Hi, we have a customer who rents positioning stations to packaging plants, and they want a slim geared DC motor with an encoder, 1,000 a year. Units go out for a few weeks, get knocked about in crates, come back and go out again. Their technicians need to swap a damaged cable or connection board with hand tools, without soldering inside the unit. Halls are around 25 °C, with dust and splashes, so IP54 please.

At the shaft they want 4.2 N m all day at 380 rpm, 11.3 N m peak, both ways. The belt pulls 240 N across the shaft, 12 mm from the mounting face, and there can be 150 N along it either way. Play under 1 degree, position read to 0.015 degrees, and it has to creep smoothly. It bolts to their ring: 28 mm locating hole, four M4 screws on a 35 mm circle, up to 10 mm deep. The ring clamps at any angle. The pulley needs a 12 mm h6 shaft, 29 mm long from the face, with a 4 x 4 x 20 key and an M4 thread in the end. Room is 52 mm wide, 26 mm below the shaft line, 70 mm above it including cable fittings (cables can only leave upwards), and 250 mm behind the face. Keep it under 2 kg without cables. They keep their amplifiers, which sit in a closed cabinet: three phases from 48 V for a 250 W motor at up to 8,000 rpm, inputs for Hall switches, a thermistor and an RS-422 encoder with index, a 15-way D-sub for power and a 25-way one for signals.

Aim for 600 euros in parts and labour. It'll be made by a precision turning and gear shop. They can't wind coils, and no single tool may cost more than 8,000 euros.

**Design reasoning**

**1. What the shaft asks of the motor**

At 8,000 rpm (838 rad/s), 250 W is 0.30 N m. I expect 0.9 efficiency a gear stage, so 0.81 for two. Then 4.2 N m needs a ratio of at least 4.2 / (0.30 × 0.81) = 17.3, and 380 rpm allows at most 8,000 / 380 = 21. The peak of 11.3 N m sizes the gears, the shaft and every joint on the way to the mounting ring.

**2. A ratio of 19 inside a 42 mm case**

One planetary stage would need a ring with over 16 times the sun's teeth: with a ring of 60, a sun of fewer than four. An offset spur train puts the peak on one mesh. With a last wheel of 24 mm, that is 11.3 / 0.012 = 940 N.

I take two equal planetary stages of sun 18, planets 21 and ring 60, module 0.6. Each gives 1 + 60/18 = 4.33, together 18.78. A 0.31 N m winding then gives 0.31 × 18.78 × 0.81 = 4.7 N m at 426 rpm. Three planets share the output load: 11.3 / (3 × 0.0117) = 322 N a pin, 161 N a mesh. The output planets are 10 mm wide, the input ones 7 mm, as they carry about a quarter of the torque.

The planets slide on 5 mm zirconia pins. A 9 mm needle bearing would leave a rim of only (11.1 − 9) / 2 = 1 mm under the teeth. The first carrier has no bearing, so it floats until its planets share the load.

**3. No play where the torque reverses**

The output carrier sits on two flats, 8 mm across. With 0.03 mm of slack it could rock 0.015 / 3 rad each way, 0.57 degrees in all, over half the allowance. So the shaft is 0.03 mm oversize on its round and its flats, pressed in and riveted over. The second sun is pressed into its carrier likewise, with 0.02 mm.

**4. The front bearing is the pilot**

The belt's 240 N acts 14 mm ahead of the front bearing's middle, and the bearings stand 10.5 mm apart. The front one takes 240 × 24.5 / 10.5 = 560 N. A pilot boss of 28 mm would leave room inside for a 24 mm bearing of about 2.9 kN: (2.9 / 0.56)³ = 139 million turns, 5,400 h at 426 rpm. A 6001 (5.1 kN) gives 29,500 h. Its outer ring is itself 28 mm, so it stands 2 mm out of the flange and locates the unit.

**5. Screwing the case together**

Outside the tooth roots the ring gear has (42 − 37.5) / 2 = 2.25 mm of wall, too little for lengthwise M3 screws. Fine M39 × 0.5 threads join it to the flange and the motor adapter. At 30 N m, with retaining compound, they should hold the 11.3 N m both ways. The threads leave the flange's holes at no set angle to the box, which the clamping ring allows.

**6. A stator without teeth**

A toothed stator gives more torque for its size, but the magnet catches on the teeth at a creep. I use a slotless winding, bought in, inside plain iron rings. A round die is cheap, which suits the price. Two poles keep the iron at 133 Hz at full speed.

The winding gives 49 mN m an ampere: 0.049 × 838 = 41 V at full speed, under the 48 V supply. The peak takes 0.74 / 0.049 = 15 A. The rotor's 24 mm sleeve runs in a 25 mm bore.

**7. Commutation and position**

The Hall switches read a separate magnet. Both magnets have D bores on flats milled in one clamping, and the winding's lead stem stands in a hole of the rear shield. That aligns all three without adjustment.

The encoder has 500 lines: 500 × 4 × 18.78 = 37,556 counts an output turn, or 0.0096 degrees. With 250 lines it would be 0.019, too coarse.

**8. A box that opens from behind**

The cables' inner plugs and screw terminals stand on the terminal board's rear face, under the cover. Four long screws hold the cover, and two others keep the box on while it is off. The cables leave through glands in a 6 mm roof.

A die-cast box would break the tool limit, and one milled from solid would turn most of the block into chips. I saw it from an extrusion that already has the screw channels.

**Making**

- Flange, adapter, front shield, tube: turned aluminium 6061, with bores and registers that must agree cut in one chucking where they can be reached.
- Rear shield: milled from both sides of a block.
- Output shaft: stainless 420, tempered; rotor shaft: the same steel, hardened. Both are ground, with undercuts for the wheel.
- Sun, pinion and planets: 16MnCr5, hobbed, case hardened, ground. Ring: broached and nitrided. Carriers: 42CrMo4, turned, reamed and broached.
- Laminations: 136 stamped rings of 0.5 mm, baked into a pack by their varnish.
- Cover: laser-cut sheet. Spacer ring under the Hall board: moulded in a simple two-plate tool.
- Bought: winding, magnets, pins, bearings, encoder, terminals, glands, plugs.

**Assembly and service**

1. Bond the pack, liner and winding into the tube. Build and balance the rotor.
2. Fit the rear bearing and Hall board to the rear shield, then the rotor, then the stator, with sealant on the shield's spigot. Let the winding's glue set once its stem is in its hole.
3. Pick the front spacer to suit, so that the wave washer has its 1.5 mm. Fit the front shield, pinion and adapter, with sealant on the shield's spigot and the adapter's rear face.
4. Lock the code wheel against its shoulder, and slide the encoder board down over it. Add the terminal board, box, cables and cover.
5. Build the gearhead, grease it for life and screw it on. Solder the D-subs last, once the cables have passed their glands.

For service, the cover gives access to every cable end in the box. With the box off, both boards behind the motor come out.

**Check**

- Lasting 4.2 N m at 380 rpm: the motor and gears give 4.7 N m at 426 rpm, but heat decides. I estimate 68 W of loss there, so the mounting must bring the unit to 1 K/W: 25 + 68 = 93 °C. In free air it misses the target; on the customer's ring, to be tested. If the ring falls short, it needs an aluminium cooling plate, sized from that test. A thermistor lets the amplifier cut torque at 100 °C. Metal at 93 °C burns hands: a plastic guard must cover it, and how that fits the 2.8 mm free each side and still cools has to be worked out before the heat is tested.
- Peak 11.3 N m: to be tested, since the pressed seats and the case threads rely on their grip. The shaft's carrier seat has plenty in hand: even an 8 mm core sees only 16 × 11,300 / (π × 8³) = 112 MPa. It is a peak only: I estimate 7.5 N m as the gears' lasting limit.
- 240 N across: met, 29,500 h.
- 150 N along: a push goes to the flange's circlip. A pull relies on press and retaining compound, and a flange 70 K warmer grows 28 × 0.000012 × 70 = 0.024 mm more than the bearing, which uses up the 0.02 mm press. The compound then holds alone; to be tested hot. If it lets go, the spring closes flat and the rear bearing stops the shaft.
- Play under 1 degree: estimated 0.8, to be tested.
- Reading to 0.015 degrees: met as resolution, 0.0096. The encoder sits on the motor, so the gears' play comes on top. Ask the customer whether the 0.015 is meant at the shaft itself: 0.8 degrees of play would miss that, and it would take an encoder on the output.
- Smooth creep: to be tested.
- Mounting ring: met, with the bearing's 28 mm and four M4 threads, 10 mm deep, on a 35 mm circle. Amplifier: the D-subs have its 15 and 25 ways, and 41 V stays under its 48 V, but the signals aren't shown. Hall switches, thermistor and a driver that makes RS-422 pairs of the encoder's signals have to be added to the boards, and the pin-out asked of the customer. Pulley: diameter, key and thread are met, but the 29 mm of length is missed, since a circlip and shim leave only the first 25 mm of the shaft to the pulley. Ask the customer whether that will do, or whether shaft and pulley may stand out 4 mm more. The belt then pulls at 16 mm, and the front bearing takes 240 × 28.5 / 10.5 = 651 N and lasts 18,800 h. The mounting circle makes the flange thin: 0.8 mm between the M4 threads and the circlip groove, and 0.5 mm outside their last millimetre. Whether these walls bear the tightened screws and the peak has to be worked out.
- Room: met as drawn, without guard, brake and any cooling plate. 46.4 mm wide, 23 below, 59 above, 225 behind.
- Mass under 2 kg: met by estimate as drawn, 360 + 1,240 + 150 = 1,750 g. Guard, any brake and any cooling plate that the unit itself carries have to fit in the 250 g left.
- IP54: to be tested at shaft, joints, box and glands. Metal shields would leave a gap open at the shaft, so both output bearings are 6001-2RS C3, whose rubbing seals add some drag at a creep. The motor's joints, at both ends of its tube and at the adapter, would leak as bare metal on metal, so they are closed with sealant. The plugs are open, and belong in the cabinet.
- Repair without soldering inside: met for cables and both rear boards. A new cable gets its D-sub soldered outside, and the Hall board needs the motor opened.
- Knocks in the crate: not shown. The glands stand up to 21 mm above the roof and the planet pins are ceramic, so a padded crate insert has to be designed, and drop-tested with a unit in it.
- 600 euros and the tool limit: not costed; parts, labour and each tool need quotes before release. The plain-ring die, the extruded box, the bearing as pilot and the catalogue encoder serve them.
- There is no brake, so a load can turn the shaft when the power is off. Where a belt can drop its load, the rotor needs a spring-applied brake of at least 11.3 / 18.78 = 0.60 N m; its room and supply have to be worked out.

The model that follows has no guard, brake or cooling plate, and no Hall switches, thermistor or line driver on its boards. Those that apply, and the customer's answers, come before its release.

design.py (build123d, millimetres) builds the pieces and their assembly, and ends with product, the parts list, where each made piece names the folder of its shop programs. Its other words: bodies: what moves as one, the first standing still; joins: how the copies of a body hold; joints: a tree, each at 0 in the pose drawn; couples: gears, screws, belts and cables; cables: drawn only; order: each copy with the way it comes from, and how far; show: about six seconds of the product at work; stands: false if it is held, hung or bolted down; mounted: what a wall, door or bench holds; planet: wheels on a carrier; in_place: wound, tied or threaded where it sits; yearly: how many are made in a year; spec: the ratings, loads, sizes and flows of such a product; drives: what moves each axis; tolerances: datums, sizes and fits that matter, by piece. Part 1 of 3:

FILE: design.py
"""Servo gearmotor: a two-stage 42 mm planetary gearhead on a 45 mm slotless brushless motor with Hall sensors and encoder."""
import math

from build123d import *


# Every piece on the main axis has its origin in its front face, z to the rear and y up.
# A name that ends in _AT is a distance behind the mounting face.
AXIS_HEIGHT = 23
LEAD_IN = 0.3
SLIP = 0.02  # comes off a spigot
PRESS = 0.02  # goes onto a pressed seat
SLIDE = 0.01  # goes onto the seat of a bearing ring that must slide
BOND = 0.06  # glue gap, on the diameter
UNDERCUT_W, UNDERCUT = 0.8, 0.3  # relief at a ground shoulder: width, and depth on the diameter
PITCH = {2: 0.4, 2.5: 0.45, 3: 0.5, 4: 0.7, 12: 1.5, 16: 1.5}
TAP_DRILL = {2: 1.6, 2.5: 2.05, 3: 2.5, 4: 3.3, 12: 10.5, 16: 14.5}
CLEAR = {2: 2.2, 2.5: 2.7, 3: 3.4}
DRILL_POINT = 140

# Bearings: bore, outside, width, shoulder of the inner ring
OUTPUT_BEARING = (12, 28, 8, 17)  # 6001-2RS C3; the front one's outer ring is the 28 mm pilot
ROTOR_BEARING = (8, 22, 7, 12.5)  # 608-2Z C3
# Wave washers: outside, inside, fitted height, sheet. Each pushes a sliding outer ring with 20 N or more, at about 1000 MPa
OUTPUT_SPRING = (27.6, 23, 0.5, 0.3)  # 1.5 free; it may close flat, and then stops a pull on the shaft against the flange's circlip
ROTOR_SPRING = (21.6, 17.8, 1.5, 0.3)  # 2.06 free
SPRING_SEAT_T = 0.8  # a shim between the flange's circlip and the output spring, made up in tenths to give the spring its fitted height
SHIM_T = 0.5  # nominal: the output shim is picked, in tenths, to close the stack of inner rings, and the spring spacer to give the rotor's spring its fitted height
OUTPUT_JOURNAL_D, JOURNAL_D = OUTPUT_BEARING[0] + PRESS / 4, ROTOR_BEARING[0] + PRESS / 4  # k5
BEARING_SPACER_D, BEARING_SPACER_BORE = 16, 12.1  # between the two inner rings
# Circlips: groove diameter, thickness, width, lug, plier hole, gap
SHAFT_CLIP = (11.5, 1, 1.8, 3.3, 1.7, 3.3)  # DIN 471 12 x 1
FLANGE_CLIP = (29.4, 1.2, 2.9, 4.8, 2, 5.4)  # DIN 472 28 x 1.2
SHIELD_CLIP = (23, 1, 2.5, 4.2, 2, 5.1)  # DIN 472 22 x 1
CLIP_PLAY = 0.1

# Gears
MODULE, PRESSURE_ANGLE, BACKLASH = 0.6, 20, 0.04
SUN_TEETH, PLANET_TEETH, RING_TEETH = 18, 21, 60
STAGE_RATIO = 1 + RING_TEETH / SUN_TEETH
PIN_CIRCLE_R = MODULE * (SUN_TEETH + PLANET_TEETH) / 2
PLANET_ANGLES = (0, 120, 240)
SUN_D, PLANET_D = MODULE * (SUN_TEETH + 2), MODULE * (PLANET_TEETH + 2)
RING_TIP_D, RING_ROOT_D = 35.1, MODULE * (RING_TEETH + 2.5)
OUTPUT_FACE, INPUT_FACE, PINION_FACE = 10, 7, 8
PIN_D, OUTPUT_PIN_L, INPUT_PIN_L = 5, 15, 11.5
PIN_FLOOR, PIN_VENT, PIN_CHAMFER = 0.5, 4.5, 0.2  # a pin stands on the step in its bore, and a thrust washer covers its other end
PIN_HOLE, PLANET_BORE = PIN_D - PRESS / 2, PIN_D + 0.04
CARRIER_D, OUTPUT_CARRIER_T, FIRST_CARRIER_T = 33.5, 5.5, 5
HUB_D, HUB_L = OUTPUT_BEARING[3], 0.8
SHAFT_SEAT_D, SHAFT_SEAT_FLATS, SHAFT_SEAT_L = 10, 8, HUB_L + OUTPUT_CARRIER_T
SHAFT_PRESS = 0.03  # on the round and on both flats, so that the carrier has no play to reverse in
RIVET_SPREAD, RIVET_H, RIVET_RECESS_D = 1.2, 0.6, 11.5  # the shaft's end is riveted over, flush with the carrier
SUN_SEAT_D, SUN_SEAT_FLATS, SUN_SEAT_L, SUN_FACE = 8, 6.5, 4.8, 10.5  # the sun too is pressed on its round and on both flats
PINION_BORE = 6
WASHER_D, WASHER_BORE, WASHER_T = 34.8, 12.6, 0.5
END_PLAY = 0.1  # at each running face

# Gearhead
GEARHEAD_D, GEARHEAD_L = 42, 55.5
PILOT_H = 2
MOUNT_CIRCLE, MOUNT_THREAD, MOUNT_DEPTH, MOUNT_TURN = 35, 4, 10, 23
FLANGE_RIM, FLANGE_L = 9, 16.5
REGISTER_D, FLANGE_REGISTER, ADAPTER_REGISTER = 40, 3, 1.5
CASE_THREAD, CASE_PITCH, RELIEF_W = 39, 0.5, 1  # M39 x 0.5 at both ends of the ring gear, locked with retaining compound
MALE_RELIEF_D, FEMALE_RELIEF_D = 38.2, 39.2
ADAPTER_RIM, ADAPTER_L, ADAPTER_BORE = 2.5, 9, 13
NOTCH_W, NOTCH_DEPTH = 2.5, 0.9  # a hook spanner holds the adapter here only while the thread is run on
NOTCH_CIRCLE = GEARHEAD_D - 2 * NOTCH_DEPTH + NOTCH_W
ADAPTER_CIRCLE, COUNTERBORE_D, COUNTERBORE_DEPTH = 29, 6, 3.3
SHAFT_D, SHAFT_OUT, SHAFT_THREAD, SHAFT_THREAD_DEPTH = 12, 29, 4, 10
KEY_W, KEY_L, KEY_DEPTH, KEY_FROM_END = 4, 20, 2.5, 2  # DIN 6885 A 4 x 4 x 20
KEYWAY_W = KEY_W - PRESS  # P9
KEY_TURN = -75

SHAFT_CLIP_AT = -PILOT_H - SHIM_T - SHAFT_CLIP[1]
FLANGE_CLIP_AT = OUTPUT_BEARING[2] - PILOT_H
OUTPUT_SPRING_AT = FLANGE_CLIP_AT + FLANGE_CLIP[1] + SPRING_SEAT_T
INNER_BEARING_AT = OUTPUT_SPRING_AT + OUTPUT_SPRING[2]
OUTPUT_CARRIER_AT = INNER_BEARING_AT + OUTPUT_BEARING[2]
OUTPUT_PLANET_AT = OUTPUT_CARRIER_AT + HUB_L + OUTPUT_CARRIER_T + END_PLAY
MIDDLE_WASHER_AT = OUTPUT_PLANET_AT + OUTPUT_FACE + END_PLAY
FIRST_CARRIER_AT = MIDDLE_WASHER_AT + WASHER_T + END_PLAY
INPUT_PLANET_AT = FIRST_CARRIER_AT + FIRST_CARRIER_T + END_PLAY
REAR_WASHER_AT = INPUT_PLANET_AT + INPUT_FACE + END_PLAY
PINION_AT = INPUT_PLANET_AT + 0.6
ADAPTER_AT = GEARHEAD_L - ADAPTER_L
RING_L = GEARHEAD_L - ADAPTER_RIM - FLANGE_RIM
TEETH_FROM, TEETH_TO = FLANGE_L - FLANGE_RIM + 1, ADAPTER_AT - FLANGE_RIM - 0.2

# Motor
MOTOR_D, FRONT_RIM, TUBE_L, REAR_RIM, PLATE_T = 45, 3, 103.5, 5, 4.2
TUBE_FRONT_BORE, TUBE_BORE = 40, 41
MOTOR_PILOT_D, MOTOR_PILOT_H = 22, 2
FRONT_SPIGOT_L, REAR_SPIGOT_L = 10.5, 7.5
SHAFT_HOLE = 13  # lets a press sleeve reach the inner ring
ADAPTER_THREAD_DEPTH = 7
RADIAL_SCREW, RADIAL_SCREW_L, RADIAL_FROM_END, RADIAL_TURN = 2.5, 6, 4, 125
RADIAL_ANGLES = (0, 120, 240)
RADIAL_HEAD_D, RADIAL_SUNK, RADIAL_DEPTH = 5.6, 0.2, 4.8
FRONT_SHIELD_TURN = RADIAL_TURN + 120
ADAPTER_TURN = FRONT_SHIELD_TURN - 90
LAMINATION_T, LAMINATIONS, STACK_BORE = 0.5, 136, 31.5
STACK_L = LAMINATION_T * LAMINATIONS
LINER_D, LINER_T, LINER_OVER = 31.4, 0.2, 1
WINDING_BORE, WINDING_PLAY, WINDING_OVER, HEAD_D, HEAD_L = 25, 0.2, 3, 36, 5
STEM_D, STEM_BORE = 5, 4.4  # potted into the winding's head: it carries the leads, and clocks the winding in the rear shield
MAGNET_D, MAGNET_BORE, MAGNET_L, MAGNET_SEAT_L = 23.4, 12, 65.5, 66
SLEEVE_D, SLEEVE_T, SLEEVE_OVER = 24, 0.25, 1  # the rest of each balance ring's rim is free for the balancing drill
BALANCE_BORE, BALANCE_T = 10, 4
BALANCE_PRESS = 0.03  # keeps the brass rings tight on the steel shaft when the rotor is hot
CONTROL_MAGNET_D, CONTROL_MAGNET_T = 20, 5
WHEEL_NECK_D, TAIL_D = 7.4, 6  # the code wheel stands against the step between them
# Three flats in line, as heights above the axis. Each magnet has its poles square to the flat in its bore, which sets the commutation
MAGNET_FLAT, CONTROL_FLAT, TAIL_FLAT, TAIL_FLAT_L, FLAT_PLAY = 5.3, 4.4, 2.5, 5, 0.05
ROTOR_TURN = 90

TUBE_AT = GEARHEAD_L + FRONT_RIM
FRONT_BEARING_AT = TUBE_AT + 0.5
FRONT_CLIP_AT = FRONT_BEARING_AT + ROTOR_BEARING[2] + 0.6  # the bearing slides this far before the clip stops it
ROTOR_SPRING_AT = FRONT_BEARING_AT - ROTOR_SPRING[2]
STACK_AT = 73
STACK_END_AT = STACK_AT + STACK_L
STEM_AT = STACK_END_AT + LINER_OVER + HEAD_L - 2
MAGNET_AT = STACK_AT + (STACK_L - MAGNET_SEAT_L) / 2
CONTROL_MAGNET_AT = MAGNET_AT + MAGNET_SEAT_L + BALANCE_T
REAR_SHIELD_AT = TUBE_AT + TUBE_L - REAR_SPIGOT_L
SHIELD_CLIP_AT = REAR_SHIELD_AT + 2.1
REAR_BEARING_AT = SHIELD_CLIP_AT + SHIELD_CLIP[1]
PLATE_AT = TUBE_AT + TUBE_L + REAR_RIM
ROTOR_END_AT = 190

# Rear box
BOX_TOP, BOX_TOP_HALF, BOX_FOOT_HALF, BOX_TOP_R, BOX_FOOT_R, BOX_L = 38, 21, 24, 4, 16, 53
BOX_INNER_R, BOX_ROOF, BOX_ROOF_HALF = 19.5, 32, 18.3
BOX_RIM, COVER_T, COVER_SUNK, COVER_PLAY = 1.2, 2.5, 3.5, 0.2
GASKET_T, GASKET_GAP = 1, 0.8
LEDGE_W, GASKET_ROOM = 0.8, 0.3  # the box stands on a ledge inside its gasket, metal on metal
GROOVE_W, GROOVE_DEPTH, COVER_GASKET_W = 2.5, 0.75, 1.6  # the cover bears on the lands inside its gasket's groove
LAND_CUTS, LAND_CUT_W = [((19, -5.5), (19, 0)), ((-19, -5.5), (-19, 0)), ((-6.5, -19), (6.5, -19))], 5  # where the lands would run out thin
SEALING_RING = (5.5, 3.2, 0.5)  # under each tie screw's head
TIE_SCREW_L, TIE_CHANNEL_D, TIE_DEPTH = 55, 3.6, 5
UPPER_TIES = [(17, 31), (-17, 31)]
LOWER_TIES = [(14, -14), (-14, -14)]
# Two screws of its own hold the box while the cover is off. They pass slit ports in ribs of the extrusion, which stop just short of their bosses
BOX_SCREWS, BOX_SCREW_L, BOX_SCREW_IN, BOX_THREAD_DEPTH = [(15, 24), (-15, 24)], 40, 5, 6
RIB_W, RIB_SLIT, RIB_GAP, BOX_BOSS_D = 6.4, 2, 0.3, 6
PAD_H, PAD_PLAY, PAD_SCALLOP_R, BOSS_D, BOSS_H = 1.8, 0.15, 3, 5, 5.8
LEAD_HOLE_D, PHASE_HOLE, HALL_HOLE = 5.5, (15, -5.5), (-15, -5.5)
LEAD_TUBE_D, LEAD_TUBE_T, LEAD_TUBE_L = 5.4, 0.25, 31  # keeps the Hall leads off the code wheel, as the stem does the winding's
LEADS_OUT_AT = REAR_SHIELD_AT + LEAD_TUBE_L
STEM_L = LEADS_OUT_AT - STEM_AT
BOX_AT = PLATE_AT + PLATE_T + GASKET_GAP
RECESS_DEPTH, COVER_INSET = COVER_SUNK + COVER_T, BOX_RIM + COVER_PLAY
COVER_AT = BOX_AT + BOX_L - RECESS_DEPTH
BOSS_AT = PLATE_AT + PLATE_T + BOSS_H
RIB_FROM, RIB_TO = BOSS_AT + RIB_GAP - BOX_AT, BOSS_AT - BOX_SCREW_IN + BOX_SCREW_L - BOX_AT
# Glands: thread, body and cap across flats, start of the cap, height, cable
SMALL_GLAND, LARGE_GLAND = (12, 14, 14.5, 7, 18.5, 6), (16, 17, 18, 6, 21, 7.5)
GLAND_HEX_H, GLAND_THREAD_L = 3, 6
ENCODER_GLAND, POWER_GLAND, HALL_GLAND = (-8, 182), (6.5, 198), (-8, 211)  # x, distance behind the mounting face

# Boards and encoder
BOARD_T, BOARD_THREAD_DEPTH = 1.6, 5
HALL_BOARD_D, HALL_BOARD_BORE, SENSOR_R, SENSOR_ANGLES = 39, 12, 8.5, (90, 210, 330)
HALL_SCREWS = [(16 * math.cos(math.radians(a)), 16 * math.sin(math.radians(a))) for a in (30, 150, 270)]
HALL_WIRES = [(1.7 * math.cos(math.radians(a)), 1.7 * math.sin(math.radians(a))) for a in range(0, 360, 60)]  # about the lead hole
SPACER_BORE, SPACER_T = 20, 2
POSTS, POST_L, POST_AF, POST_STUD = [(15.3, 4), (-15.3, 4), (0, -15.6)], 25, 4, 4
READER_SCREWS = [(10.5, 14), (-10.5, 14)]
COLLAR_D, COLLAR_IN, COLLAR_HOLE, COLLAR_DEPTH = 3.15, 0.5, 3.2, 0.6  # the reader's two collars pass the board and locate it in the bosses
READER_W, READER_FROM, READER_TO, READER_H, READER_SLOT = 26.7, 8, 19.7, 10.2, (4.3, 6.1)
READER_PINS = [(2.54 * k, 17.5) for k in range(-2, 3)]
WHEEL_D, WHEEL_T, WHEEL_HUB_D, WHEEL_HUB_L, WHEEL_SET_Z = 25, 0.2, 11, 6, 3.5
# Outlines as (x, y, radius). The encoder board lies above the shaft, so that it slides down over the code wheel; leads pass the terminal board at both sides
ENCODER_BOARD = [(side * x, y, 1) for side in (1, -1) for x, y in [(10, 5), (13.6, 8.6), (13.6, 20), (10.8, 20), (10.8, 27.5)][::side]]
TERMINAL_BOARD = [(-10.8, 27.5, 1), (-10.8, 20, 1), (-17.9, 20, 1), (-18.6, -0.5, 1), (-13.3, -0.5, 1), (-13.3, -11.4, 1), (-5, -18.4, 3), (5, -18.4, 3),
                  (11.8, -12.6, 1), (11.8, 1.2, 1), (18.6, 1.2, 1), (18, 18, 1), (-0.8, 18, 1), (-0.8, 27.5, 1)]
STACKER_PITCH, STACKER_SOCKET_H = 2, 4.3
STACKER_PINS = [(-2.8 - STACKER_PITCH * column, 24.5 - STACKER_PITCH * row) for column in range(4) for row in range(2)]
# Everything that is plugged or screwed stands on the terminal board's rear face, right under the cover
TERMINAL_PITCH, TERMINAL_DEPTH, TERMINAL_H = 5.08, 9.8, 13.8
POWER_PINS = [(POWER_GLAND[0] + TERMINAL_PITCH * k, 13) for k in (-1, 0, 1)]
WINDING_PINS = [(5, -5 + TERMINAL_PITCH * k) for k in (-1, 0, 1)]
POWER_PHASES, WINDING_PHASES = "WVU", "WUV"  # the phase on each of these pins
SOCKET_PITCH, SOCKET_H, MATED_H = 1.25, 4.05, 7.3  # JST GH, top entry
# Sockets as (ways, place, turn). The two Hall sockets face the same way and are joined pin to pin, so either Hall plug works in either
HALL_WAYS, HALL_SOCKETS_X = 6, -6.8
ENCODER_SOCKET = (8, (-9.2, 13.6), 180)
HALL_CABLE_SOCKET, HALL_SOCKET = [(HALL_WAYS, (HALL_SOCKETS_X, y), 0) for y in (3.9, -8.7)]
HALL_BOARD_AT = REAR_SHIELD_AT - SPACER_T - BOARD_T
READER_AT = BOSS_AT + BOARD_T
WHEEL_AT = READER_AT + sum(READER_SLOT) / 2 - WHEEL_T / 2
TERMINAL_BOARD_AT = BOSS_AT + POST_L
TERMINALS_AT = TERMINAL_BOARD_AT + BOARD_T

# D-sub plugs (IEC 60807-3): length, half width at the rear, fixing centres, width of the shell, contacts, cable entry
POWER_PLUG = (41, 11, 33.3, 25.3, 15, (12.5, 8.4))  # shell size A
SIGNAL_PLUG = (45, 16, 47, 39, 25, (13, 7))  # shell size B
HOOD_HALF_T, HOOD_WALL, EAR_L, EAR_OUT, EAR_W, HOOD_LIP = 7.5, 1.5, 12, 3.8, 7, 2
SHELL_H, SHELL_L, SHELL_FLANGE_T, CONTACT_PITCH, ROW_PITCH = 8.4, 6, 0.8, 2.77, 2.84  # the shell stands SHELL_L proud of its flange
SHELL_BACK, CUP_BACK = 3.5, 7.5  # behind the flange
LOCK_REACH, LOCK_NECK = 4.5, 7  # home, a locking screw stands so far out of the flange: 3.1 mm into the 4.8 mm jack post of a mated socket
SHRINK_T, SIGNAL_SLEEVE_L, POWER_SLEEVE_R, POWER_SLEEVE_BEND, SLEEVE_IN = 0.6, 31, 50, 28, 5
POWER_CABLE_D, SIGNAL_CABLE_D = LARGE_GLAND[5], SMALL_GLAND[5]
TIE_W, TIE_T = 2.5, 1
BUNDLE = {"power": (-3.6, 0), "encoder": (2.5, -3.1), "hall": (2.5, 3.1)}  # the cables within the tie


# Turned outlines run from front to rear as (diameter, z) or (diameter, z, chamfer).
def undercut_before(d, z):
    return [(d, z - UNDERCUT_W), (d - UNDERCUT, z - UNDERCUT_W), (d - UNDERCUT, z)]


def undercut_after(d, z):
    return [(d - UNDERCUT, z), (d - UNDERCUT, z + UNDERCUT_W), (d, z + UNDERCUT_W)]


def plain(d, length, edge=0):
    return [(d, 0, edge), (d, length, edge)]


def clip_groove(d, clip, front, behind=None):
    """The groove of a circlip in a bore or shaft of diameter d, which may go on with another diameter behind it."""
    rear = front + clip[1] + CLIP_PLAY
    return [(d, front), (clip[0], front), (clip[0], rear), (behind or d, rear)]


SHAFT_SHOULDER = SHAFT_OUT + OUTPUT_CARRIER_AT
SHAFT_L = SHAFT_SHOULDER + SHAFT_SEAT_L
SHAFT_JOURNALS = [(SHAFT_D, 0, 0.5), *clip_groove(SHAFT_D, SHAFT_CLIP, SHAFT_OUT + SHAFT_CLIP_AT, OUTPUT_JOURNAL_D), (OUTPUT_JOURNAL_D, SHAFT_SHOULDER),
                  *undercut_after(SHAFT_SEAT_D + SHAFT_PRESS, SHAFT_SHOULDER)]
FLANGE_RELIEF = FLANGE_RIM + FLANGE_REGISTER
# The front bearing is pressed in against the circlip, with retaining compound to hold it when the flange is hot; the rear one slides
FLANGE_BORE, FLANGE_REAR_BORE = OUTPUT_BEARING[1] - PRESS, OUTPUT_BEARING[1] + SLIDE
FRONT_FLANGE = ([(GEARHEAD_D, 0, LEAD_IN), (GEARHEAD_D, FLANGE_RIM), (REGISTER_D - SLIP, FLANGE_RIM), (REGISTER_D - SLIP, FLANGE_RELIEF, LEAD_IN),
                 (MALE_RELIEF_D, FLANGE_RELIEF), (MALE_RELIEF_D, FLANGE_RELIEF + RELIEF_W), (CASE_THREAD, FLANGE_RELIEF + RELIEF_W), (CASE_THREAD, FLANGE_L, 0.4)],
                [(FLANGE_BORE, 0, LEAD_IN), *clip_groove(FLANGE_BORE, FLANGE_CLIP, FLANGE_CLIP_AT - CLIP_PLAY, FLANGE_REAR_BORE), (FLANGE_REAR_BORE, FLANGE_L, LEAD_IN)])
BEARING_SPACER_L = INNER_BEARING_AT - FLANGE_CLIP_AT
BEARING_SPACER = (plain(BEARING_SPACER_D, BEARING_SPACER_L, 0.2), plain(BEARING_SPACER_BORE, BEARING_SPACER_L, 0.2))
RING_THREADS = ((FLANGE_REGISTER + 0.2, TEETH_FROM - 1.2), (RING_L - ADAPTER_REGISTER - 0.2, TEETH_TO + 1.2))  # each from its mouth to its relief
RING_GEAR = (plain(GEARHEAD_D, RING_L),
             [(REGISTER_D, 0, LEAD_IN), (REGISTER_D, RING_THREADS[0][0]), (CASE_THREAD, RING_THREADS[0][0]), (CASE_THREAD, RING_THREADS[0][1]),
              (FEMALE_RELIEF_D, RING_THREADS[0][1]), (FEMALE_RELIEF_D, TEETH_FROM), (RING_TIP_D, TEETH_FROM, LEAD_IN), (RING_TIP_D, TEETH_TO, 0.1),
              (FEMALE_RELIEF_D, TEETH_TO), (FEMALE_RELIEF_D, RING_THREADS[1][1]), (CASE_THREAD, RING_THREADS[1][1]), (CASE_THREAD, RING_THREADS[1][0]),
              (REGISTER_D, RING_THREADS[1][0]), (REGISTER_D, RING_L, LEAD_IN)])
OUTPUT_CARRIER_L = HUB_L + OUTPUT_CARRIER_T
OUTPUT_CARRIER = ([(HUB_D, 0), (HUB_D, HUB_L), (CARRIER_D, HUB_L, LEAD_IN), (CARRIER_D, OUTPUT_CARRIER_L, LEAD_IN)],
                  [(SHAFT_SEAT_FLATS, 0, 1.25), (SHAFT_SEAT_FLATS, OUTPUT_CARRIER_L - RIVET_H), (RIVET_RECESS_D, OUTPUT_CARRIER_L - RIVET_H), (RIVET_RECESS_D, OUTPUT_CARRIER_L)])
FIRST_CARRIER = (plain(CARRIER_D, FIRST_CARRIER_T, LEAD_IN), [(SUN_SEAT_FLATS, 0, 1), (SUN_SEAT_FLATS, FIRST_CARRIER_T)])
SUN_L = SUN_FACE + SUN_SEAT_L
SECOND_SUN = ([(SUN_D, 0, LEAD_IN), (SUN_D, SUN_FACE), *undercut_after(SUN_SEAT_D + PRESS, SUN_FACE), (SUN_SEAT_D + PRESS, SUN_L, LEAD_IN)], plain(0, SUN_L))
OUTPUT_PLANET = (plain(PLANET_D, OUTPUT_FACE, LEAD_IN), plain(PLANET_BORE, OUTPUT_FACE, LEAD_IN))
INPUT_PLANET = (plain(PLANET_D, INPUT_FACE, LEAD_IN), plain(PLANET_BORE, INPUT_FACE, LEAD_IN))
MOTOR_PINION = (plain(SUN_D, PINION_FACE, LEAD_IN), plain(PINION_BORE, PINION_FACE, LEAD_IN))
ADAPTER_SHOULDER = ADAPTER_L - ADAPTER_RIM
ADAPTER_RELIEF = ADAPTER_SHOULDER - ADAPTER_REGISTER
ADAPTER_RECESS = ADAPTER_L - MOTOR_PILOT_H - 0.3
MOTOR_ADAPTER = ([(CASE_THREAD, 0, 0.4), (CASE_THREAD, ADAPTER_RELIEF - RELIEF_W), (MALE_RELIEF_D, ADAPTER_RELIEF - RELIEF_W), (MALE_RELIEF_D, ADAPTER_RELIEF),
                  (REGISTER_D - SLIP, ADAPTER_RELIEF, LEAD_IN), (REGISTER_D - SLIP, ADAPTER_SHOULDER), (GEARHEAD_D, ADAPTER_SHOULDER), (GEARHEAD_D, ADAPTER_L, 0.2)],
                 [(ADAPTER_BORE, 0, LEAD_IN), (ADAPTER_BORE, ADAPTER_RECESS), (MOTOR_PILOT_D, ADAPTER_RECESS), (MOTOR_PILOT_D, ADAPTER_L, LEAD_IN)])
FRONT_SEAT_D, REAR_SEAT_D = ROTOR_BEARING[1] + SLIDE, ROTOR_BEARING[1] + SLIP  # the front bearing slides, the rear one is bonded against its shoulder
FRONT_SHIELD_AT = GEARHEAD_L - MOTOR_PILOT_H
FRONT_SHOULDER = MOTOR_PILOT_H + FRONT_RIM
FRONT_SHIELD_L = FRONT_SHOULDER + FRONT_SPIGOT_L
FRONT_POCKET = ROTOR_SPRING_AT - SHIM_T - FRONT_SHIELD_AT
FRONT_SHIELD = ([(MOTOR_PILOT_D - SLIP, 0, LEAD_IN), (MOTOR_PILOT_D - SLIP, MOTOR_PILOT_H), (MOTOR_D, MOTOR_PILOT_H, 0.5), (MOTOR_D, FRONT_SHOULDER),
                 (TUBE_FRONT_BORE - SLIP, FRONT_SHOULDER), (TUBE_FRONT_BORE - SLIP, FRONT_SHIELD_L, 0.5)],
                [(SHAFT_HOLE, 0), (SHAFT_HOLE, FRONT_POCKET), (FRONT_SEAT_D, FRONT_POCKET),
                 *clip_groove(FRONT_SEAT_D, SHIELD_CLIP, FRONT_CLIP_AT - FRONT_SHIELD_AT), (FRONT_SEAT_D, FRONT_SHIELD_L, LEAD_IN)])
MOTOR_TUBE = (plain(MOTOR_D, TUBE_L, 0.2),
              [(TUBE_FRONT_BORE, 0, LEAD_IN), (TUBE_FRONT_BORE, STACK_AT - TUBE_AT), (TUBE_BORE, STACK_AT - TUBE_AT), (TUBE_BORE, TUBE_L, LEAD_IN)])
PLATE_FRONT = REAR_SPIGOT_L + REAR_RIM
PLATE_REAR = PLATE_FRONT + PLATE_T
REAR_SHIELD_L = PLATE_REAR + BOSS_H
REAR_POCKET = REAR_BEARING_AT + ROTOR_BEARING[2] - REAR_SHIELD_AT
BEARING_RELIEF_D = 18
REAR_SHIELD = ([(TUBE_BORE - SLIP, 0, 0.5), (TUBE_BORE - SLIP, REAR_SPIGOT_L), (MOTOR_D, REAR_SPIGOT_L), (MOTOR_D, PLATE_FRONT)],
               [(REAR_SEAT_D, 0, LEAD_IN), *clip_groove(REAR_SEAT_D, SHIELD_CLIP, SHIELD_CLIP_AT - CLIP_PLAY - REAR_SHIELD_AT), (REAR_SEAT_D, REAR_POCKET),
                (BEARING_RELIEF_D, REAR_POCKET), (BEARING_RELIEF_D, REAR_POCKET + 1), (SHAFT_HOLE, REAR_POCKET + 1), (SHAFT_HOLE, PLATE_FRONT)])
# Seats of the rotor shaft, each (diameter, where it ends): pinion, neck, bearing, balance ring, magnet, balance ring, control magnet, bearing, neck, code wheel
ROTOR_SEATS = [(d, station - PINION_AT) for d, station in (
    (PINION_BORE + PRESS, PINION_AT + PINION_FACE), (ROTOR_BEARING[0] - 0.2, FRONT_BEARING_AT - 1), (JOURNAL_D, FRONT_BEARING_AT + ROTOR_BEARING[2]),
    (BALANCE_BORE + BALANCE_PRESS, MAGNET_AT), (MAGNET_BORE - BOND, MAGNET_AT + MAGNET_SEAT_L), (BALANCE_BORE + BALANCE_PRESS, CONTROL_MAGNET_AT),
    (BALANCE_BORE - BOND, REAR_BEARING_AT), (JOURNAL_D, REAR_BEARING_AT + ROTOR_BEARING[2] + 0.5), (WHEEL_NECK_D, WHEEL_AT), (TAIL_D - SLIP, ROTOR_END_AT))]
(PINION_SEAT, ROTOR_NECK, FRONT_JOURNAL, FRONT_RING_SEAT, MAGNET_SEAT, REAR_RING_SEAT, CONTROL_SEAT, REAR_JOURNAL, WHEEL_NECK, ROTOR_TAIL) = ROTOR_SEATS
ROTOR_L = ROTOR_TAIL[1]
ROTOR_FLATS = [(MAGNET_FLAT, FRONT_RING_SEAT[1], MAGNET_SEAT[1]), (CONTROL_FLAT, REAR_RING_SEAT[1], CONTROL_SEAT[1]), (TAIL_FLAT, ROTOR_L - TAIL_FLAT_L, ROTOR_L)]  # height, from, to
ROTOR_SHAFT = ([(PINION_SEAT[0], 0, LEAD_IN), *undercut_before(*PINION_SEAT), (ROTOR_NECK[0], PINION_SEAT[1]), ROTOR_NECK, (FRONT_JOURNAL[0], ROTOR_NECK[1] + LEAD_IN),
                *undercut_before(*FRONT_JOURNAL), (FRONT_RING_SEAT[0], FRONT_JOURNAL[1], 0.15), *undercut_before(*FRONT_RING_SEAT),
                (MAGNET_SEAT[0], FRONT_RING_SEAT[1], 0.15), (*MAGNET_SEAT, 0.15), *undercut_after(REAR_RING_SEAT[0], MAGNET_SEAT[1]),
                (REAR_RING_SEAT[0], REAR_RING_SEAT[1] - LEAD_IN), (CONTROL_SEAT[0], REAR_RING_SEAT[1]), (*CONTROL_SEAT, 0.15),
                *undercut_after(REAR_JOURNAL[0], CONTROL_SEAT[1]), (*REAR_JOURNAL, 0.25), (WHEEL_NECK[0], REAR_JOURNAL[1]), WHEEL_NECK,
                *undercut_after(ROTOR_TAIL[0], WHEEL_NECK[1]), (*ROTOR_TAIL, LEAD_IN)], plain(0, ROTOR_L))
BALANCE_RING = (plain(MAGNET_D, BALANCE_T, LEAD_IN), plain(BALANCE_BORE, BALANCE_T, LEAD_IN))
SLEEVE_L = MAGNET_SEAT_L + 2 * SLEEVE_OVER
LINER_L = STACK_L + 2 * LINER_OVER


# Sketches and features that several pieces share
def chamfered(outside, inside):
    """Both sides of a turned outline as plain (diameter, z) corners, with the chamfers worked in."""
    loop = [*outside, *reversed(inside)]
    spread = []
    for k, (d, z, *edge) in enumerate(loop):
        if not (edge and edge[0]):
            spread.append([(d, z)])
            continue
        ways = [Vector((other[0] - d) / 2, other[1] - z).normalized() * edge[0] for other in (loop[k - 1], loop[(k + 1) % len(loop)])]
        spread.append([(d + 2 * way.X, z + way.Y) for way in ways])
    return sum(spread[:len(outside)], []), sum(spread[len(outside):], [])[::-1]


def turned(outside, inside):
    """The half section of a turned piece, to revolve about z."""
    outside, inside = chamfered(outside, inside)
    with BuildSketch(Plane.XZ) as half:
        Polygon(*[(d / 2, z) for d, z in outside + inside[::-1]], align=None)
    return half.sketch


def polar(r, degrees):
    return (r * math.cos(math.radians(degrees)), r * math.sin(math.radians(degrees)))


def middle(places):
    return tuple(sum(p[k] for p in places) / len(places) for k in (0, 1))


def drilled_depth(thread, depth):
    """How deep the full diameter of the tap drill goes for a blind thread."""
    return round(depth + 1.5 * PITCH[thread] + 0.15, 1)


def point_length(d):
    return d / 2 / math.tan(math.radians(DRILL_POINT / 2))


def tapped(thread, depth):
    """A blind tapped hole that runs from the origin along +z, with the drill's point."""
    core, floor = TAP_DRILL[thread], drilled_depth(thread, depth)
    with BuildPart(mode=Mode.PRIVATE) as hole:
        revolve(turned([(thread, -0.5), (thread, depth), (core, depth), (core, floor)], [(0, -0.5), (0, floor + point_length(core))]), Axis.Z)
    return hole.part


def radial(r, degrees, z):
    """A place on a round face, with its z toward the axis."""
    return Location(Plane((*polar(r, degrees), z), x_dir=(0, 0, 1), z_dir=(*polar(-1, degrees), 0)))


def involute_flank(teeth, root_d, tip_d, thinner):
    """(radius, degrees from the middle of the tooth) from root to tip."""
    pitch_r, angle = MODULE * teeth / 2, math.radians(PRESSURE_ANGLE)
    base_r = pitch_r * math.cos(angle)
    half = (math.pi * MODULE / 2 - thinner) / (2 * pitch_r) + math.tan(angle) - angle
    start = max(base_r, root_d / 2)
    radii = [start + (tip_d / 2 - start) * (k / 4) ** 1.5 for k in range(5)]
    return [(r, math.degrees(half - math.tan(math.acos(base_r / r)) + math.acos(base_r / r))) for r in radii]


def toothed(teeth, root_d, tip_d, thinner):
    """An involute outline with a tooth on +x."""
    flank, step = involute_flank(teeth, root_d, tip_d, thinner), 360 / teeth
    foot = flank[0][1] + (1.5 if flank[0][0] > root_d / 2 else 0)
    with BuildSketch() as wheel:
        with BuildLine():
            for middle in (k * step for k in range(teeth)):
                for side in (-1, 1):
                    Spline(*[polar(r, middle + side * a) for r, a in flank])
                    if flank[0][0] > root_d / 2:
                        Line(polar(root_d / 2, middle + side * foot), polar(flank[0][0], middle + side * flank[0][1]))
                ThreePointArc(*[polar(tip_d / 2, middle + side * flank[-1][1]) for side in (-1, 0, 1)])
                ThreePointArc(*[polar(root_d / 2, middle + a) for a in (foot, step / 2, step - foot)])
        make_face()
    return wheel.sketch


def tooth_gaps(teeth):
    """What the hob takes out of a blank."""
    with BuildSketch() as gaps:
        Circle(MODULE * (teeth + 6) / 2)
        add(toothed(teeth, MODULE * (teeth - 2.5), MODULE * (teeth + 2.3), BACKLASH), mode=Mode.SUBTRACT)
    return gaps.sketch


def two_flats(d, flats):
    with BuildSketch() as outline:
        Circle(d / 2)
        Rectangle(d + 1, flats, mode=Mode.INTERSECT)
    return outline.sketch


def one_flat(d, height):
    """A round with a flat on +x."""
    with BuildSketch() as outline:
        Circle(d / 2)
        with Locations((height, 0)):
            Rectangle(d, d, align=(Align.MIN, Align.CENTER), mode=Mode.SUBTRACT)
    return outline.sketch


def rounded(corners):
    """An outline through (x, y, radius)."""
    with BuildSketch() as outline:
        Polygon(*[c[:2] for c in corners], align=None)
        for x, y, r in corners:
            if r:
                fillet(outline.vertices().sort_by_distance((x, y, 0))[0], r)
    return outline.sketch


def box_outline(inset=0):
    with BuildSketch() as outline:
        add(rounded([(-BOX_FOOT_HALF, -AXIS_HEIGHT, BOX_FOOT_R), (BOX_FOOT_HALF, -AXIS_HEIGHT, BOX_FOOT_R), (BOX_TOP_HALF, BOX_TOP, BOX_TOP_R), (-BOX_TOP_HALF, BOX_TOP, BOX_TOP_R)]))
        if inset:
            offset(amount=-inset)
    return outline.sketch


def box_room(inset=0):
    r, half, roof = BOX_INNER_R - inset, BOX_ROOF_HALF - inset, BOX_ROOF - inset
    with BuildSketch() as room:
        with BuildLine():
            Polyline((r, 0), (half, roof), (-half, roof), (-r, 0))
            ThreePointArc((-r, 0), (0, -r), (r, 0))
        make_face()
    return room.sketch


def box_hollow():
    """The room in the box, with the ribs of the box screws and the open channels of the tie screws."""
    with BuildSketch() as hollow:
        add(box_room())
        for x, y in BOX_SCREWS:
            SlotCenterPoint((1.5 * x, y), (x, y), RIB_W, mode=Mode.SUBTRACT)
            with Locations((x, y)):
                Circle(CLEAR[3] / 2)
            with Locations((x - math.copysign(RIB_W / 2, x), y)):
                Rectangle(RIB_W, RIB_SLIT)
        with Locations(*UPPER_TIES, *LOWER_TIES):
            Circle(TIE_CHANNEL_D / 2)
        fillet([v for v in hollow.vertices() if any(math.dist((v.X, v.Y), tie) < TIE_CHANNEL_D for tie in UPPER_TIES + LOWER_TIES)], 0.5)
        fillet([v for v in hollow.vertices() if any(abs(v.Y - y) < RIB_W / 2 + 0.1 and abs(v.X - x) > 1 and v.X * x > 0 for x, y in BOX_SCREWS)], 0.4)
    return hollow.sketch


def shield_pad(inset):
    """The raised pilot that centres the box, or the ledge round it."""
    with BuildSketch() as pad:
        add(box_room(inset))
        with Locations(*UPPER_TIES, *LOWER_TIES):
            Circle(PAD_SCALLOP_R, mode=Mode.SUBTRACT)
    return pad.sketch


def lead_notch(at):
    """A way for leads, open to the rim of a round board or ring."""
    angle = math.degrees(math.atan2(at[1], at[0]))
    with BuildSketch() as notch:
        with Locations(polar(math.hypot(*at) + LEAD_HOLE_D / 2, angle)):
            SlotCenterToCenter(LEAD_HOLE_D, LEAD_HOLE_D, rotation=angle)
    return notch.sketch


# Gearhead
def output_shaft_outline(length, edge=0):
    return ([*SHAFT_JOURNALS, (SHAFT_SEAT_D + SHAFT_PRESS, length, edge)], plain(0, length))


def plain_output_shaft(length, edge=0):
    """The shaft without its riveted head."""
    with BuildPart() as shaft:
        revolve(turned(*output_shaft_outline(length, edge)), Axis.Z)
        add(tapped(SHAFT_THREAD, SHAFT_THREAD_DEPTH), mode=Mode.SUBTRACT)
        with BuildSketch(Plane.YZ.offset(SHAFT_D / 2 - KEY_DEPTH)):  # keyway
            with Locations((0, KEY_FROM_END + KEY_L / 2)):
                SlotOverall(KEY_L, KEYWAY_W, rotation=90)
        extrude(amount=KEY_DEPTH, mode=Mode.SUBTRACT)
        with BuildSketch(Plane.XY.offset(SHAFT_SHOULDER)):  # two driving flats
            Circle(SHAFT_D)
            Rectangle(SHAFT_D, SHAFT_SEAT_FLATS + SHAFT_PRESS, mode=Mode.SUBTRACT)
        extrude(amount=length - SHAFT_SHOULDER, mode=Mode.SUBTRACT)
    return shaft.part


def make_output_shaft():
    with BuildPart() as shaft:
        add(plain_output_shaft(SHAFT_L))
        with BuildSketch(Plane.XY.offset(SHAFT_L)):  # riveted head
            add(two_flats(SHAFT_SEAT_D + RIVET_SPREAD, SHAFT_SEAT_FLATS + RIVET_SPREAD))
        extrude(amount=-RIVET_H)
    return shaft.part


def make_bearing_spacer():
    with BuildPart() as spacer:
        revolve(turned(*BEARING_SPACER), Axis.Z)
    return spacer.part


def make_front_flange():
    with BuildPart() as flange:
        revolve(turned(*FRONT_FLANGE), Axis.Z)
        hole = tapped(MOUNT_THREAD, MOUNT_DEPTH)
        with PolarLocations(MOUNT_CIRCLE / 2, 4):
            add(hole, mode=Mode.SUBTRACT)
    return flange.part


def make_ring_gear():
    with BuildPart() as ring:
        revolve(turned(*RING_GEAR), Axis.Z)
        extrude(toothed(RING_TEETH, RING_TIP_D - 0.2, RING_ROOT_D, -BACKLASH), amount=RING_L, dir=(0, 0, 1), mode=Mode.SUBTRACT)
    return ring.part


def carrier(outline, thickness, seat_d, flats):
    length = outline[0][-1][1]
    with BuildPart() as disc:
        revolve(turned(*outline), Axis.Z)
        extrude(two_flats(seat_d, flats), amount=length, mode=Mode.SUBTRACT)
        with Locations(*[(*polar(PIN_CIRCLE_R, a), length) for a in PLANET_ANGLES]):
            CounterSinkHole(PIN_HOLE / 2, PIN_HOLE / 2 + LEAD_IN, depth=thickness - PIN_FLOOR, counter_sink_angle=90)
            Hole(PIN_VENT / 2)
    return disc.part


def make_output_carrier():
    return carrier(OUTPUT_CARRIER, OUTPUT_CARRIER_T, SHAFT_SEAT_D, SHAFT_SEAT_FLATS)


def make_first_carrier():
    return carrier(FIRST_CARRIER, FIRST_CARRIER_T, SUN_SEAT_D, SUN_SEAT_FLATS)


def gear(outline, teeth, face):
    with BuildPart() as wheel:
        revolve(turned(*outline), Axis.Z)
        extrude(tooth_gaps(teeth), amount=face, dir=(0, 0, 1), mode=Mode.SUBTRACT)
    return wheel.part


def make_output_planet():
    return gear(OUTPUT_PLANET, PLANET_TEETH, OUTPUT_FACE)


def make_input_planet():
    return gear(INPUT_PLANET, PLANET_TEETH, INPUT_FACE)


def make_motor_pinion():
    return gear(MOTOR_PINION, SUN_TEETH, PINION_FACE)


def make_second_sun():
    with BuildPart() as sun:
        add(gear(SECOND_SUN, SUN_TEETH, SUN_FACE))
        with BuildSketch(Plane.XY.offset(SUN_FACE)):
            Circle(SUN_D)
            Rectangle(SUN_D, SUN_SEAT_FLATS + PRESS, mode=Mode.SUBTRACT)
        extrude(amount=SUN_SEAT_L, mode=Mode.SUBTRACT)
    return sun.part


def ring(outside, inside, length, edge=0):
    with BuildPart() as piece:
        revolve(turned(plain(outside, length, edge), plain(inside, length)), Axis.Z)
    return piece.part


def make_thrust_washer():
    return ring(WASHER_D, WASHER_BORE, WASHER_T)


def make_motor_adapter():
    with BuildPart() as adapter:
        revolve(turned(*MOTOR_ADAPTER), Axis.Z)
        with Locations(*[Plane((*polar(ADAPTER_CIRCLE / 2, a), 0), z_dir=(0, 0, -1)) for a in range(45, 360, 90)]):
            CounterBoreHole(CLEAR[3] / 2, COUNTERBORE_D / 2, COUNTERBORE_DEPTH)
        with BuildSketch(Plane.XY.offset(ADAPTER_SHOULDER)):
            with PolarLocations(NOTCH_CIRCLE / 2, 2):
                Circle(NOTCH_W / 2)
        extrude(amount=ADAPTER_RIM, mode=Mode.SUBTRACT)
    return adapter.part


# Motor
def make_front_shield():
    with BuildPart() as shield:
        revolve(turned(*FRONT_SHIELD), Axis.Z)
        axial, across = tapped(3, ADAPTER_THREAD_DEPTH), tapped(RADIAL_SCREW, RADIAL_DEPTH)
        with Locations(*[(*polar(ADAPTER_CIRCLE / 2, a), MOTOR_PILOT_H) for a in range(45, 360, 90)]):
            add(axial, mode=Mode.SUBTRACT)
        with Locations(*[radial(TUBE_FRONT_BORE / 2, a, FRONT_SHOULDER + RADIAL_FROM_END) for a in RADIAL_ANGLES]):
            add(across, mode=Mode.SUBTRACT)
    return shield.part


def make_motor_tube():
    with BuildPart() as tube:
        revolve(turned(*MOTOR_TUBE), Axis.Z)
        with Locations(*[radial(MOTOR_D / 2, a, z) * Rot(180, 0, 0) for a in RADIAL_ANGLES for z in (RADIAL_FROM_END, TUBE_L - RADIAL_FROM_END)]):
            CounterSinkHole(CLEAR[RADIAL_SCREW] / 2, RADIAL_HEAD_D / 2 + RADIAL_SUNK, depth=4, counter_sink_angle=90)
    return tube.part


def make_rear_shield():
    with BuildPart() as shield:
        with BuildSketch(Plane.XY.offset(PLATE_FRONT)):
            add(box_outline())
        extrude(amount=PLATE_T)
        chamfer(shield.faces().sort_by(Axis.Z)[0].edges(), LEAD_IN)
        revolve(turned(*REAR_SHIELD), Axis.Z)
        for inset, height in ((-LEDGE_W, GASKET_GAP), (PAD_PLAY, PAD_H)):
            with BuildSketch(Plane.XY.offset(PLATE_REAR)):
                add(shield_pad(inset))
            extrude(amount=height)
        with BuildSketch(Plane.XY.offset(PLATE_REAR)):  # bosses of the standoffs, the reader and the box screws
            with Locations(*POSTS, *READER_SCREWS):
                Circle(BOSS_D / 2)
            with Locations(*BOX_SCREWS):
                Circle(BOX_BOSS_D / 2)
        extrude(amount=BOSS_H)
        with Locations(*[(x, y, REAR_SHIELD_L) for x, y in READER_SCREWS]):
            Hole(COLLAR_HOLE / 2, depth=COLLAR_DEPTH)
        with BuildSketch():  # ways for the shaft and the leads
            Circle(SHAFT_HOLE / 2)
            with Locations(PHASE_HOLE, HALL_HOLE):
                Circle(LEAD_HOLE_D / 2)
        extrude(amount=REAR_SHIELD_L, mode=Mode.SUBTRACT)
        with Locations(*[Plane((x, y, z), z_dir=(0, 0, way)) for x, y in (PHASE_HOLE, HALL_HOLE) for z, way in ((0, -1), (PLATE_REAR + PAD_H, 1))]):
            CounterSinkHole(LEAD_HOLE_D / 2, LEAD_HOLE_D / 2 + LEAD_IN, depth=1, counter_sink_angle=90)
        with Locations(*[(x, y, PLATE_REAR) for x, y in UPPER_TIES]):
            Hole(3 / 2)
        small, tie, boss, across = tapped(2, BOARD_THREAD_DEPTH), tapped(3, TIE_DEPTH), tapped(3, BOX_THREAD_DEPTH), tapped(RADIAL_SCREW, RADIAL_DEPTH)
        with Locations(*[Location((x, y, REAR_SHIELD_L), (180, 0, 0)) for x, y in BOX_SCREWS]):
            add(boss, mode=Mode.SUBTRACT)
        with Locations(*[Location((x, y, PLATE_REAR), (180, 0, 0)) for x, y in LOWER_TIES]):
            add(tie, mode=Mode.SUBTRACT)
        with Locations(*HALL_SCREWS, *[Location((x, y, REAR_SHIELD_L), (180, 0, 0)) for x, y in POSTS + READER_SCREWS]):
            add(small, mode=Mode.SUBTRACT)
        with Locations(*[radial(TUBE_BORE / 2, RADIAL_TURN + a, REAR_SPIGOT_L - RADIAL_FROM_END) for a in RADIAL_ANGLES]):
            add(across, mode=Mode.SUBTRACT)
    return shield.part


def make_lamination():
    return ring(TUBE_BORE - BOND, STACK_BORE, LAMINATION_T)


def make_liner():
    return ring(LINER_D, LINER_D - 2 * LINER_T, LINER_L)


def make_lead_tube():
    return ring(LEAD_TUBE_D, LEAD_TUBE_D - 2 * LEAD_TUBE_T, LEAD_TUBE_L)


def make_winding():
    outside, neck = LINER_D - 2 * LINER_T - WINDING_PLAY, WINDING_OVER + STACK_L + LINER_OVER
    with BuildPart() as winding:
        revolve(turned([(outside, 0, 1), (outside, neck), (HEAD_D, neck, 1), (HEAD_D, neck + HEAD_L, 1.5)], plain(WINDING_BORE, neck + HEAD_L, 0.8)), Axis.Z)
        with BuildSketch(Plane.XY.offset(WINDING_OVER)):  # borders of the six phase belts: U meets V in line with sensor H1, V meets W at H2, W meets U at H3
            with PolarLocations(outside / 2, 6, start_angle=SENSOR_ANGLES[0]):
                Circle(0.5)
        extrude(amount=STACK_L, mode=Mode.SUBTRACT)
        with Locations((*PHASE_HOLE, LEADS_OUT_AT - STACK_AT + WINDING_OVER)):  # lead stem
            Cylinder(STEM_D / 2, STEM_L + 1, align=(Align.CENTER, Align.CENTER, Align.MAX), rotation=(0, 0, 90))
            Hole(STEM_BORE / 2, depth=STEM_L)
    return winding.part

def make_rotor_shaft():
    with BuildPart() as shaft:
        revolve(turned(*ROTOR_SHAFT), Axis.Z)
        for height, start, end in ROTOR_FLATS:
            with Locations((height, 0, start)):
                Box(MAGNET_BORE, MAGNET_BORE, end - start, align=(Align.MIN, Align.CENTER, Align.MIN), mode=Mode.SUBTRACT)
    return shaft.part


def keyed_magnet(outside, bore, flat, length):
    with BuildPart() as magnet:
        revolve(turned(plain(outside, length, LEAD_IN), plain(0, length)), Axis.Z)
        extrude(one_flat(bore, flat + FLAT_PLAY), amount=length, mode=Mode.SUBTRACT)
    return magnet.part


def make_rotor_magnet():
    return keyed_magnet(MAGNET_D, MAGNET_BORE, MAGNET_FLAT, MAGNET_L)


def make_control_magnet():
    return keyed_magnet(CONTROL_MAGNET_D, BALANCE_BORE, CONTROL_FLAT, CONTROL_MAGNET_T)


def make_rotor_sleeve():
    return ring(SLEEVE_D, SLEEVE_D - 2 * SLEEVE_T, SLEEVE_L)


def make_balance_ring():
    with BuildPart() as balance:
        revolve(turned(*BALANCE_RING), Axis.Z)
    return balance.part


def make_spacer_ring():
    with BuildPart() as spacer:
        with BuildSketch():
            Circle(HALL_BOARD_D / 2)
            Circle(SPACER_BORE / 2, mode=Mode.SUBTRACT)
            add([lead_notch(PHASE_HOLE), lead_notch(HALL_HOLE)], mode=Mode.SUBTRACT)
            with Locations(*HALL_SCREWS):
                Circle(CLEAR[2] / 2 + 0.1, mode=Mode.SUBTRACT)
        extrude(amount=SPACER_T)
    return spacer.part


# Boards. The parts of the Hall board and of the encoder board face the front, so their x is the mirror of the terminal board's.
def mirrored(places):
    return [(-x, y) for x, y in places]


def hall_board_outline():
    with BuildSketch() as outline:
        Circle(HALL_BOARD_D / 2)
        Circle(HALL_BOARD_BORE / 2, mode=Mode.SUBTRACT)
        add(lead_notch((-PHASE_HOLE[0], PHASE_HOLE[1])), mode=Mode.SUBTRACT)
    return outline.sketch


def board(outline, *holes):
    with BuildPart() as laminate:
        with BuildSketch():
            add(outline)
            for d, places in holes:
                with Locations(*places):
                    Circle(d / 2, mode=Mode.SUBTRACT)
        extrude(amount=BOARD_T)
    return laminate.part


def make_hall_board():
    return board(hall_board_outline(), (CLEAR[2], HALL_SCREWS), (0.6, [(-HALL_HOLE[0] - x, HALL_HOLE[1] + y) for x, y in HALL_WIRES]))


def make_encoder_board():
    return board(rounded(ENCODER_BOARD), (COLLAR_HOLE, READER_SCREWS), (1, READER_PINS), (0.8, mirrored(STACKER_PINS)))


def make_terminal_board():
    return board(rounded(TERMINAL_BOARD), (CLEAR[2], POSTS), (1.3, POWER_PINS + WINDING_PINS), (0.8, STACKER_PINS))


# Rear box
def make_box():
    with BuildPart() as box:
        with BuildSketch():
            add(box_outline())
            add(box_hollow(), mode=Mode.SUBTRACT)
        extrude(amount=BOX_L)
        chamfer(box.faces().sort_by(Axis.Z)[-1].outer_wire().edges(), LEAD_IN)
        for start, end in ((0, RIB_FROM), (RIB_TO, BOX_L)):  # the ribs are cut back at both ends
            with BuildSketch(Plane.XY.offset(start)):
                add(box_room())
            extrude(amount=end - start, mode=Mode.SUBTRACT)
        with BuildSketch(Plane.XY.offset(BOX_L)):  # the cover lies in this recess
            add(box_outline(BOX_RIM))
        extrude(amount=-RECESS_DEPTH, mode=Mode.SUBTRACT)
        with BuildSketch(Plane.XY.offset(BOX_L - RECESS_DEPTH)):  # groove of the cover's gasket
            add(box_outline(BOX_RIM))
            add(box_outline(BOX_RIM + GROOVE_W), mode=Mode.SUBTRACT)
            for cut in LAND_CUTS:
                SlotCenterPoint(middle(cut), cut[1], LAND_CUT_W)
        extrude(amount=-GROOVE_DEPTH, mode=Mode.SUBTRACT)
        with BuildSketch(Plane.XZ.offset(-BOX_TOP)):
            for (x, station), gland in ((ENCODER_GLAND, SMALL_GLAND), (POWER_GLAND, LARGE_GLAND), (HALL_GLAND, SMALL_GLAND)):
                with Locations((x, station - BOX_AT)):
                    Circle(gland[0] / 2)
        extrude(amount=BOX_TOP - BOX_ROOF + 4, mode=Mode.SUBTRACT)
    return box.part


def make_cover():
    with BuildPart() as cover:
        extrude(box_outline(COVER_INSET), amount=COVER_T)
        with Locations(*UPPER_TIES, *LOWER_TIES):
            Hole(CLEAR[3] / 2)
    return cover.part


def make_cover_gasket():
    with BuildPart() as gasket:
        with BuildSketch():
            add(box_outline(COVER_INSET))
            add(box_outline(COVER_INSET + COVER_GASKET_W), mode=Mode.SUBTRACT)
            with Locations(*UPPER_TIES):
                Circle(TIE_CHANNEL_D / 2, mode=Mode.SUBTRACT)
        extrude(amount=GASKET_T)
    return gasket.part


def make_box_gasket():
    with BuildPart() as gasket:
        with BuildSketch():
            add(box_outline(0.1))
            add(box_room(-LEDGE_W - GASKET_ROOM), mode=Mode.SUBTRACT)
            with Locations(*LOWER_TIES):
                Circle(TIE_CHANNEL_D / 2, mode=Mode.SUBTRACT)
        extrude(amount=GASKET_T)
    return gasket.part


# Bought parts
def make_inner_ring(bore, outside, width, shoulder):
    with BuildPart() as inner:
        revolve(turned(plain(shoulder, width), plain(bore, width, LEAD_IN)), Axis.Z)
    return inner.part


def make_outer_ring(bore, outside, width, shoulder):
    lip = outside - 0.2 * (outside - bore)
    shield = [(lip, 0), (lip, 0.8), (lip - 1, 0.8), (lip - 1.4, 0.3), (shoulder + 2.4, 0.3), (shoulder + 1.8, 0.8), (shoulder + 0.1, 0.8)]
    with BuildPart() as outer:
        revolve(turned(plain(outside, width, LEAD_IN), shield + [(d, width - z) for d, z in reversed(shield)]), Axis.Z)
    return outer.part


def make_wave_spring(outside, inside, height, sheet):
    wave = (height - sheet) / 2
    edges = [Edge.make_spline([(*polar(d / 2, a), wave + wave * math.cos(math.radians(3 * a))) for a in range(0, 360, 10)], periodic=True) for d in (inside, outside)]
    with BuildPart() as spring:
        extrude(Face.make_surface_from_curves(*edges), amount=sheet, dir=(0, 0, 1))
    return spring.part


def make_shaft_circlip(groove, thick, width, lug, hole, gap):
    r, across = groove / 2, gap / 2 + hole
    with BuildPart() as clip:
        with BuildSketch():
            with Locations((0, 0.2 * width)):
                Circle(r + 0.8 * width)
            with Locations((-across, -0.6 * r), (across, -0.6 * r)):
                Rectangle(2 * hole, r + lug, align=(Align.CENTER, Align.MAX))
            Circle(r + lug, mode=Mode.INTERSECT)
            Circle(r, mode=Mode.SUBTRACT)
            Rectangle(gap, r + 2 * lug, align=(Align.CENTER, Align.MAX), mode=Mode.SUBTRACT)
            with Locations(*[(side * across, -math.sqrt((r + lug - hole) ** 2 - across**2)) for side in (-1, 1)]):
                Circle(hole / 2, mode=Mode.SUBTRACT)
        extrude(amount=thick)
    return clip.part


def make_bore_circlip(groove, thick, width, lug, hole, gap):
    r, across = groove / 2, gap / 2 + hole
    eyes = [(side * across, -math.sqrt((r - lug + hole) ** 2 - across**2)) for side in (-1, 1)]
    with BuildPart() as clip:
        with BuildSketch():
            Circle(r)
            with Locations((0, -0.2 * width)):
                Circle(r - 0.8 * width, mode=Mode.SUBTRACT)
            with Locations(*eyes):
                Circle(0.95 * hole)
                Circle(hole / 2, mode=Mode.SUBTRACT)
            Rectangle(gap, groove, align=(Align.CENTER, Align.MAX), mode=Mode.SUBTRACT)
        extrude(amount=thick)
    return clip.part


def make_output_shim():
    return ring(18, SHAFT_D + 0.05, SHIM_T)


def make_spring_seat():
    return ring(OUTPUT_BEARING[1] - 0.1, 20, SPRING_SEAT_T)


def make_spring_spacer():
    return ring(21, 15, SHIM_T)


def make_sealing_ring():
    return ring(*SEALING_RING)


def make_planet_pin(length):
    return ring(PIN_D, 0, length, PIN_CHAMFER)


def make_key():
    with BuildPart() as key:
        with BuildSketch():
            SlotOverall(KEY_L, KEY_W)
        extrude(amount=KEY_W)
        chamfer(key.faces().sort_by(Axis.Z)[0].edges() + key.faces().sort_by(Axis.Z)[-1].edges(), 0.2)
    return key.part


def make_screw(d, length, head_d, head_h, socket):
    """ISO 4762."""
    with BuildPart() as screw:
        revolve(turned([(d, -length, 0.12 * d), (d, 0), (head_d, 0), (head_d, head_h, 0.1 * d)], [(0, -length), (0, head_h)]), Axis.Z)
        with BuildSketch(Plane.XY.offset(head_h)):
            RegularPolygon(socket / 2, 6, major_radius=False)
        extrude(amount=-0.55 * head_h, mode=Mode.SUBTRACT)
    return screw.part


def make_countersunk_screw(d, length, head_d, socket):
    """ISO 10642."""
    with BuildPart() as screw:
        revolve(turned([(d, -length, 0.1 * d), (d, (d - head_d) / 2), (head_d, 0)], [(0, -length), (0, 0)]), Axis.Z)
        with BuildSketch():
            RegularPolygon(socket / 2, 6, major_radius=False)
        extrude(amount=-0.44 * d, mode=Mode.SUBTRACT)
    return screw.part


def make_set_screw(d=2, length=WHEEL_HUB_D / 2 - TAIL_FLAT):
    """ISO 4026."""
    with BuildPart() as screw:
        revolve(turned([(d, -length, 0.24), (d, 0)], [(0, -length), (0, 0)]), Axis.Z)
        with BuildSketch():
            RegularPolygon(0.45, 6, major_radius=False)
        extrude(amount=-1.1, mode=Mode.SUBTRACT)
    return screw.part
